**Background**

Makers of instruments and small drives need fine spur gears, internal gears and gears cut close beside a shoulder, where a hob has no room to run out. They cut these on a small gear shaping machine. We will supply a gear shaper cutter for it, in finishing grade A.

**Goals**

- Cut module 0.2 gears of 20° pressure angle, 0.45 mm deep. The machine's ratio tables call for 128 teeth on the cutter.
- Tooth run-out to the spindle seat of 0.015 mm at most; profile and adjacent pitch each within 0.005 mm.
- At least six sharpenings of 0.25 mm, with the same gear form after each.
- The setter can check with a dial indicator, without touching the teeth, that the tool runs true. The place he checks is itself true within 0.01 mm.

**Constraints**

- Spindle socket: B12 of ISO 239, 12.065 mm at the nose, narrowing 0.04988 mm per mm over 18.5 mm.
- Drawbar: M6 × 1, ending 6.5 mm behind the nose, pulling 2 kN; at least 8 mm of thread engaged.
- Cutting edges 35 to 50 mm in front of the nose, with nothing forward of them.
- From 10 mm behind the edges back to the nose, 18 mm diameter at most, to clear work clamps.
- Thrust up to 300 N, radial force 100 N, torque 1 N m. Neither force may spring the edges sideways by over 0.01 mm.
- Strokes of 4 to 10 mm, up to 1,500 a minute, at up to 25 m/min in steel, flooded with oil.
- Mass 110 g at most, for the ram's balance.
- 300 a year, in batches. This is a premium tool: accuracy comes before cost, but cost still counts.

The maker is a precision tool shop with milling, turning, grinding, spark erosion, heat treatment and inspection, and outside suppliers of bar, carbide, castings, forgings and coatings.

The designer's answer:

**What the machine asks of the tool**

The forces are small and the accuracy is not. The tool hangs out of the spindle by at least 35 mm, and its teeth are only about half a millimetre high. Strength will hardly matter; stiffness, run-out and the shape of the teeth after sharpening will.

My first choice is between a toothed disc on an arbor and one solid tool. A disc saves tool steel, but it adds a joint. A 10 mm bore and arbor, each with a 0.006 mm tolerance, can leave 0.012 mm of clearance, which becomes 0.012 mm of run-out. That is most of the 0.015 mm allowed, before any tooth error. The disc's fastening would also have to be sunk behind the edges. So I make one piece, with teeth and taper ground from the same centres.

Carbide would be stiffer, but the finished tool holds about 11 cm³. At 14.5 g/cm³ that is 160 g, against a limit of 110 g, and tips 0.1 mm wide would chip easily in an interrupted cut. I take high-speed steel M2, which comes to 90 g. A cobalt grade would keep its hardness better when hot. M2 is tougher and easier to grind, and the cut is flooded and no faster than 25 m/min. Whether its hot hardness is enough stays open until edge life is tested; if it isn't, the steel must change to a cobalt grade.

**Teeth that stay right as they are ground away**

The pitch diameter is 128 × 0.2 = 25.6 mm. Addendum and dedendum are both 0.25 mm, so a 0.45 mm cut leaves 0.05 mm at the cutter's roots.

A plain pinion would rub behind its edges. I make each cross-section the same gear with a different profile shift, falling toward the neck along a 6° slope. The tips get 6° of relief and the flanks about 2.1°, measured square to the flank (tan 6° × sin 20.17° = 0.036). The base circle stays at 24.03 mm diameter, so a sharpened cutter still generates the same involute. At 8° of relief, the roots at the back of the teeth would fall to a radius of 11.86 mm, inside the base circle, where there is no involute to grind. At 6° they end at 12.07 mm, just outside it.

The new face starts at a shift of +0.75 module, which gives a tip diameter of 26.4 mm and a tip land of 0.10 mm. I allow 2 mm for sharpening, and that brings the shift to −0.30 module, so the teeth stay near standard proportions. The teeth are 6 mm long, so 4 mm still backs the edge at the end. Each millimetre ground off takes 0.21 mm from the diameter, and the setter corrects the centre distance by half of that.

A flat face would be simpler to sharpen, but it has no rake. I use a hollow cone of 5°, which also keeps the tips foremost. Rake and relief together flatten the profile that the work sees. Flanks ground to 20° would cut 19.83°, an error of about 0.0015 mm over the depth of cut and nearly a third of the profile allowance. So I grind them to 20.17°: tan 20° / (1 − tan 5° × tan 6°) = 0.367.

The sharpening wheel needs somewhere to run out, so the middle of the face has a recess 12 mm across, its floor 3.2 mm behind the tips. The dish has already dropped 0.63 mm where it meets the recess. That leaves a 2.57 mm wall, and 0.57 mm after all the sharpening. The front centre sits in the recess floor, so sharpening never touches it.

**Reach without spring**

The edges stand 42.5 mm in front of the nose, and 38 mm of that is in front of the shoulder. The worse load for sideways spring is the thrust, because it acts at the tip radius: 300 N × 13.2 mm = 3,960 N mm. With a 12 mm neck that moment alone bends the tool by about 0.013 mm, which fails. With a 16 mm neck it bends 0.004 mm, and the 4.5 mm of bare taper between nose and shoulder adds 0.003 mm. The radial force gives about 0.006 mm in all. Both forces act on the same side, so their bending partly cancels.

A neck of 16 mm also lies 4 mm below the tooth roots, so a grinding wheel runs out freely behind the teeth. A 30° back cone and a 1.5 mm fillet join the two. The 11 mm of the neck next to the head is ground as the setter's indicating band, true within 0.007 mm, and a line 0.07 mm deep shows where it ends.

Stress in the shank is no concern. Where the taper leaves the socket it is 12.065 mm across with a 5 mm hole, and 100 N × 42.5 mm over a section modulus of 167 mm³ is 25 MPa. Every stroke repeats it, and the socket's edge acts as a notch. Even tripled for that, 75 MPa is far below the fatigue limit of steel at 25 HRC, about 340 MPa (0.4 of a tensile strength near 850 MPa).

**Holding by the cone alone**

The taper's half angle is 1.43°. At a friction of 0.1 the friction angle is 5.7°, so the cone locks itself. A pull of 2 kN presses the surfaces together with 2,000 / (sin 1.43° + 0.1 × cos 1.43°) = 16 kN. Times 0.1 and a mean radius of 5.8 mm, that holds about 9 N m against the 1 N m needed, so there is no key and no tang. Even 10 mm strokes at 1,500 a minute put only about 11 N of inertia on the drawbar.

The M6 thread starts behind a counterbore 3 mm deep and is full to 13 mm from the tail. The drawbar ends at 12 mm, so 9 mm engages. The core hole goes on to 19 mm for the tap's lead and chips. The tail's centre seat is only 8 mm across, which leaves a flat rim of 1.3 mm inside the taper's chamfer.

**From bar to edge**

At 300 a year a forging die doesn't pay. I turn from 28 mm bar in two set-ups. The shank end comes first, with its thread, taper, neck and cones. The tool is then gripped by its round neck for the dish, recess and front centre.

Head and neck are then hardened to 64–66 HRC, and the shank is kept out of the heat so that its thread doesn't turn brittle. Inside corners at the shoulder, neck and recess have fillets. The centres are lapped, then taper, band and tip cone are ground between them.

Teeth cut soft would move in hardening, so I grind them from the solid afterwards, with a vee wheel on a path inclined 6°. The tooth spaces are only 0.13 mm wide at the root by the face, so the wheel's edge must be dressed that fine. The rake face is ground next, with the tool held by its taper to leave the front clear for the wheel. Last comes a dark grey TiAlN coat on head and neck, with the taper masked.

Nothing is bought in but bar and coating, and nothing is assembled. The user wipes both cones, seats the tool dry, tightens the drawbar and indicates the band.

**Check against the brief**

- Gear form: met by geometry; 128 teeth, module 0.2, cutting 20° and 0.45 mm deep.
- Accuracy: to be tested. The drawing allows 0.010 mm of tooth run-out, and 0.004 mm each on profile and pitch.
- Sharpening: met, eight times 0.25 mm on one base circle.
- Indicating place: provided; its 0.007 mm is to be tested.
- Socket and drawbar: met, with 9 mm of thread engaged.
- Reach: met, 42.5 mm new and 40.5 mm fully sharpened, with nothing forward of the edges.
- Clearance: met. The back cone passes below 18 mm diameter 8.1 mm behind the edges, and the neck is 16 mm.
- Loads: met in the shank, at 75 MPa in bending, notch included, against about 340 MPa in fatigue, and 9 N m of grip against 1 N m; the fine tooth edges under full thrust are to be tested.
- Spring: met for the tool itself, 0.007 mm by calculation against 0.01 mm; the give of the socket itself, which has under 0.003 mm left to it, is to be tested.
- Speed and edge life in M2: to be tested.
- Mass: met, 90 g.
- Cost: not costed. Grinding the teeth with one vee wheel may take about five hours a piece, and it is the first thing to improve if volume grows.

Two more weak spots remain. The shank stays at about 25 HRC, so a knock can raise a burr that spoils the seating; it must be stoned off before the tool is used again. The taper is also bare steel and must be oiled in storage.

design.py (build123d, millimetres) builds the pieces and their assembly, and ends with product, the parts list, where each made piece names the folder of its shop programs. Its other words: bodies: what moves as one, the first standing still; order: each copy with the way it comes from, and how far; teeth: the notes of a comb; stands: false if it is held, hung or bolted down; mounted: what a wall, door or bench holds; part_of: the larger machine; yearly: how many are made in a year; spec: the ratings, loads, sizes and flows of such a product; tolerances: datums, sizes and fits that matter, by piece.

FILE: design.py
"""Taper-shank spur gear shaper cutter: module 0.2, 128 teeth, 20 degrees."""

from math import acos, atan, cos, pi, radians, sin, tan

from build123d import *


# Teeth
MODULE = 0.2
TEETH = 128
PRESSURE_ANGLE = 20
ADDENDUM = DEDENDUM = 1.25 * MODULE  # the roots' small corner radius is left off
FACE_SHIFT = 0.75  # profile shift of the new cutter, in modules
RELIEF = 6
RAKE = 5  # hollow cone that makes each tooth's outline a cutting edge
TOOTH_LENGTH = 6
REGRIND = 2  # length that sharpening may use up
RUN_OUT = 0.4  # of the tooth spaces, past both ends

# Head and neck
LENGTH = 61
BACK_ANGLE = 30
BACK_FILLET = 1.5
NECK_D = 16
LINE_Z = 40.2  # witness line, where the indicating band ends
LINE_R, LINE_DEPTH = 0.2, 0.07  # its section
SHOULDER_CHAMFER, SHOULDER_ANGLE = 1, 30
RECESS_D, RECESS_DEPTH, RECESS_FILLET = 12, 3.2, 0.5  # run-out for the sharpening wheel

# Shank: short Morse 1 taper (B12, ISO 239)
GAUGE_D, GAUGE_Z = 12.065, 18.5
TAPER = 0.04988
SHANK_LENGTH = 23
SHANK_FILLET = 0.8
TAIL_CHAMFER = 0.3

# Drawbar thread M6 (ISO 261) and 60 degree centres; the tail's is kept small, to leave a rim on the taper
THREAD_D, THREAD_PITCH, THREAD_DEPTH = 6, 1, 13  # full thread
CORE_D, CORE_DEPTH = 5, 19  # room for the tap's lead and its chips
COUNTERBORE_D, COUNTERBORE_DEPTH = 6.4, 3
TAIL_CENTRE_D, HEAD_CENTRE_D, CENTRE_ANGLE = 8, 6.7, 60
PILOT_D, PILOT_DEPTH = 3.15, 6
DRILL_POINT = 118


def slope(angle):
    return tan(radians(angle))


def shift(z):
    """Profile shift in mm. It falls toward the neck, which relieves tips and flanks."""
    return FACE_SHIFT * MODULE - (LENGTH - z) * slope(RELIEF)


def tip_r(z):
    return PITCH_R + ADDENDUM + shift(z)


def root_r(z):
    return PITCH_R - DEDENDUM + shift(z)


def taper_r(z):
    return (GAUGE_D + (z - GAUGE_Z) * TAPER) / 2


def rake_z(r):
    return LENGTH - (tip_r(LENGTH) - r) * slope(RAKE)


def point_length(d):
    return d / 2 / slope(DRILL_POINT / 2)


PITCH_R = MODULE * TEETH / 2
FLANK_ANGLE = atan(slope(PRESSURE_ANGLE) / (1 - slope(RAKE) * slope(RELIEF)))  # 20.17 degrees, so that the raked edge cuts 20
BASE_R = PITCH_R * cos(FLANK_ANGLE)
NECK_R, RECESS_R = NECK_D / 2, RECESS_D / 2
SHOULDER_R = NECK_R - SHOULDER_CHAMFER * slope(SHOULDER_ANGLE)
BACK_Z, RECESS_Z = LENGTH - TOOTH_LENGTH, LENGTH - RECESS_DEPTH
NECK_Z = BACK_Z - (tip_r(BACK_Z) - NECK_R) * slope(BACK_ANGLE)


def flank(r, z, side):
    """A point on an involute flank of the tooth space that lies on the X axis."""
    half_space = (pi * MODULE / 4 - shift(z) * tan(FLANK_ANGLE)) / PITCH_R
    pressure = acos(BASE_R / r)
    turn = half_space + (tan(pressure) - pressure) - (tan(FLANK_ANGLE) - FLANK_ANGLE)
    return r * cos(turn), side * r * sin(turn)


def tooth_space():
    """The three sections share one base circle, so the cutter cuts the same gear all through its regrind length."""
    with BuildPart() as space:
        for z in (BACK_Z - RUN_OUT, LENGTH - REGRIND, LENGTH + RUN_OUT):
            radii = (root_r(z), PITCH_R + shift(z), tip_r(z + RUN_OUT))
            with BuildSketch(Plane.XY.offset(z)):
                with BuildLine():
                    left, right = [ThreePointArc([flank(r, z, side) for r in radii]) for side in (1, -1)]
                    Line(left @ 0, right @ 0)
                    Line(left @ 1, right @ 1)
                make_face()
        loft(ruled=True)
    return space.part


def make_cutter():
    space = tooth_space()
    shank_root, neck_root, recess_root = (taper_r(SHANK_LENGTH), SHANK_LENGTH), (NECK_R, NECK_Z), (RECESS_R, RECESS_Z)
    with BuildPart() as cutter:
        with BuildSketch(Plane.XZ) as section:
            Polygon((0, 0), (taper_r(0) - TAIL_CHAMFER, 0), (taper_r(TAIL_CHAMFER), TAIL_CHAMFER), shank_root,  # taper
                    (SHOULDER_R, SHANK_LENGTH), (NECK_R, SHANK_LENGTH + SHOULDER_CHAMFER), neck_root,  # shoulder and neck
                    (tip_r(BACK_Z), BACK_Z), (tip_r(LENGTH), LENGTH),  # back cone and tip cone
                    (RECESS_R, rake_z(RECESS_R)), recess_root, (0, RECESS_Z), align=None)  # rake face and recess
            for corner, radius in ((shank_root, SHANK_FILLET), (neck_root, BACK_FILLET), (recess_root, RECESS_FILLET)):
                fillet(section.vertices().sort_by_distance(corner)[0], radius)
            with Locations((NECK_R + LINE_R - LINE_DEPTH, LINE_Z)):
                Circle(LINE_R, mode=Mode.SUBTRACT)
        revolve(axis=Axis.Z)

        # Drawbar hole and centres
        tail, recess = Plane.XY.reverse(), Plane.XY.offset(RECESS_Z)
        with Locations(tail):
            CounterSinkHole(COUNTERBORE_D / 2, TAIL_CENTRE_D / 2, COUNTERBORE_DEPTH, CENTRE_ANGLE)
            Hole(THREAD_D / 2, THREAD_DEPTH)
            Hole(CORE_D / 2, CORE_DEPTH)
        with Locations(recess):
            CounterSinkHole(PILOT_D / 2, HEAD_CENTRE_D / 2, PILOT_DEPTH, CENTRE_ANGLE)
        for mouth, d, depth in ((tail, CORE_D, CORE_DEPTH), (recess, PILOT_D, PILOT_DEPTH)):
            with Locations(mouth.reverse().offset(depth)):
                Cone(d / 2, 0, point_length(d), align=(Align.CENTER, Align.CENTER, Align.MIN), mode=Mode.SUBTRACT)

        # Teeth
        with PolarLocations(0, TEETH):
            add(space, mode=Mode.SUBTRACT)
    return cutter.part


if __name__ == "__main__":
    assembly = Compound(children=[
        Location((0, 0, 0)) * make_cutter(),  # Cutter-1
    ])

MATERIAL = "high-speed steel M2"
EDGE = [tip_r(LENGTH), 0, LENGTH]
GAUGE = [taper_r(GAUGE_Z), 0, GAUGE_Z]
BAND = [NECK_R, 0, (LINE_Z + NECK_Z) / 2]  # indicating band

product = {
    "name": "Taper-shank gear shaper cutter, m0.2 z128",
    "yearly": 300,
    "part_of": "gear shaping machine",
    "stands": False,
    "mounted": ["Cutter-1"],  # by its taper in the machine's spindle, pulled home by the machine's drawbar
    "pieces": {"Cutter": {"folder": "cutter", "material": MATERIAL, "finish": "dark grey pvd"}},  # TiAlN on head and neck; the masked taper stays bright
    "bodies": {"cutter": ["Cutter-1"]},
    "order": [{"put": ["Cutter-1"]}],
    "tolerances": {"Cutter": {  # limits of a grade A finishing cutter
        "general": "ISO 2768-fH",  # for what is not named below; the cutting edges are not broken
        "datums": [GAUGE],  # the taper, which alone seats in the spindle: every run-out is taken from it
        "features": [{"at": GAUGE, "size": [-0.01, 0.01], "ra": 0.4},
                     {"at": BAND, "size": "h6", "position": 0.007, "ra": 0.4}],
        "taper": {"cone_angle": "ISO 1947 AT4", "roundness": 0.002, "gauge": "B12 ring, blued, 80% bearing"},
        "teeth": {"profile": 0.004, "pitch": 0.004, "total_pitch": 0.011, "run_out": 0.01, "thickness": [-0.01, 0.01],
                  "tip_diameter": [-0.02, 0.02], "tip_run_out": 0.01, "ra": 0.2, "hrc": [64, 66],
                  "gauge": "gear tester, held by the taper, over the regrind length"},
        "rake_face": {"angle": [-0.25, 0.25], "run_out": 0.012, "ra": 0.2}}},
    "spec": {
        "size": [2 * tip_r(LENGTH), 2 * tip_r(LENGTH), LENGTH],
        "grams": 90,
        "mates": [["Cutter-1", "B12 arbor"], ["Cutter-1", "M6"]],
        "loads": [{"on": "Cutter-1", "newtons": 300, "way": [0, 0, -1], "at": EDGE},  # cutting thrust
                  {"on": "Cutter-1", "newtons": 100, "way": [-1, 0, 0], "at": EDGE}],  # radial force
    },
}
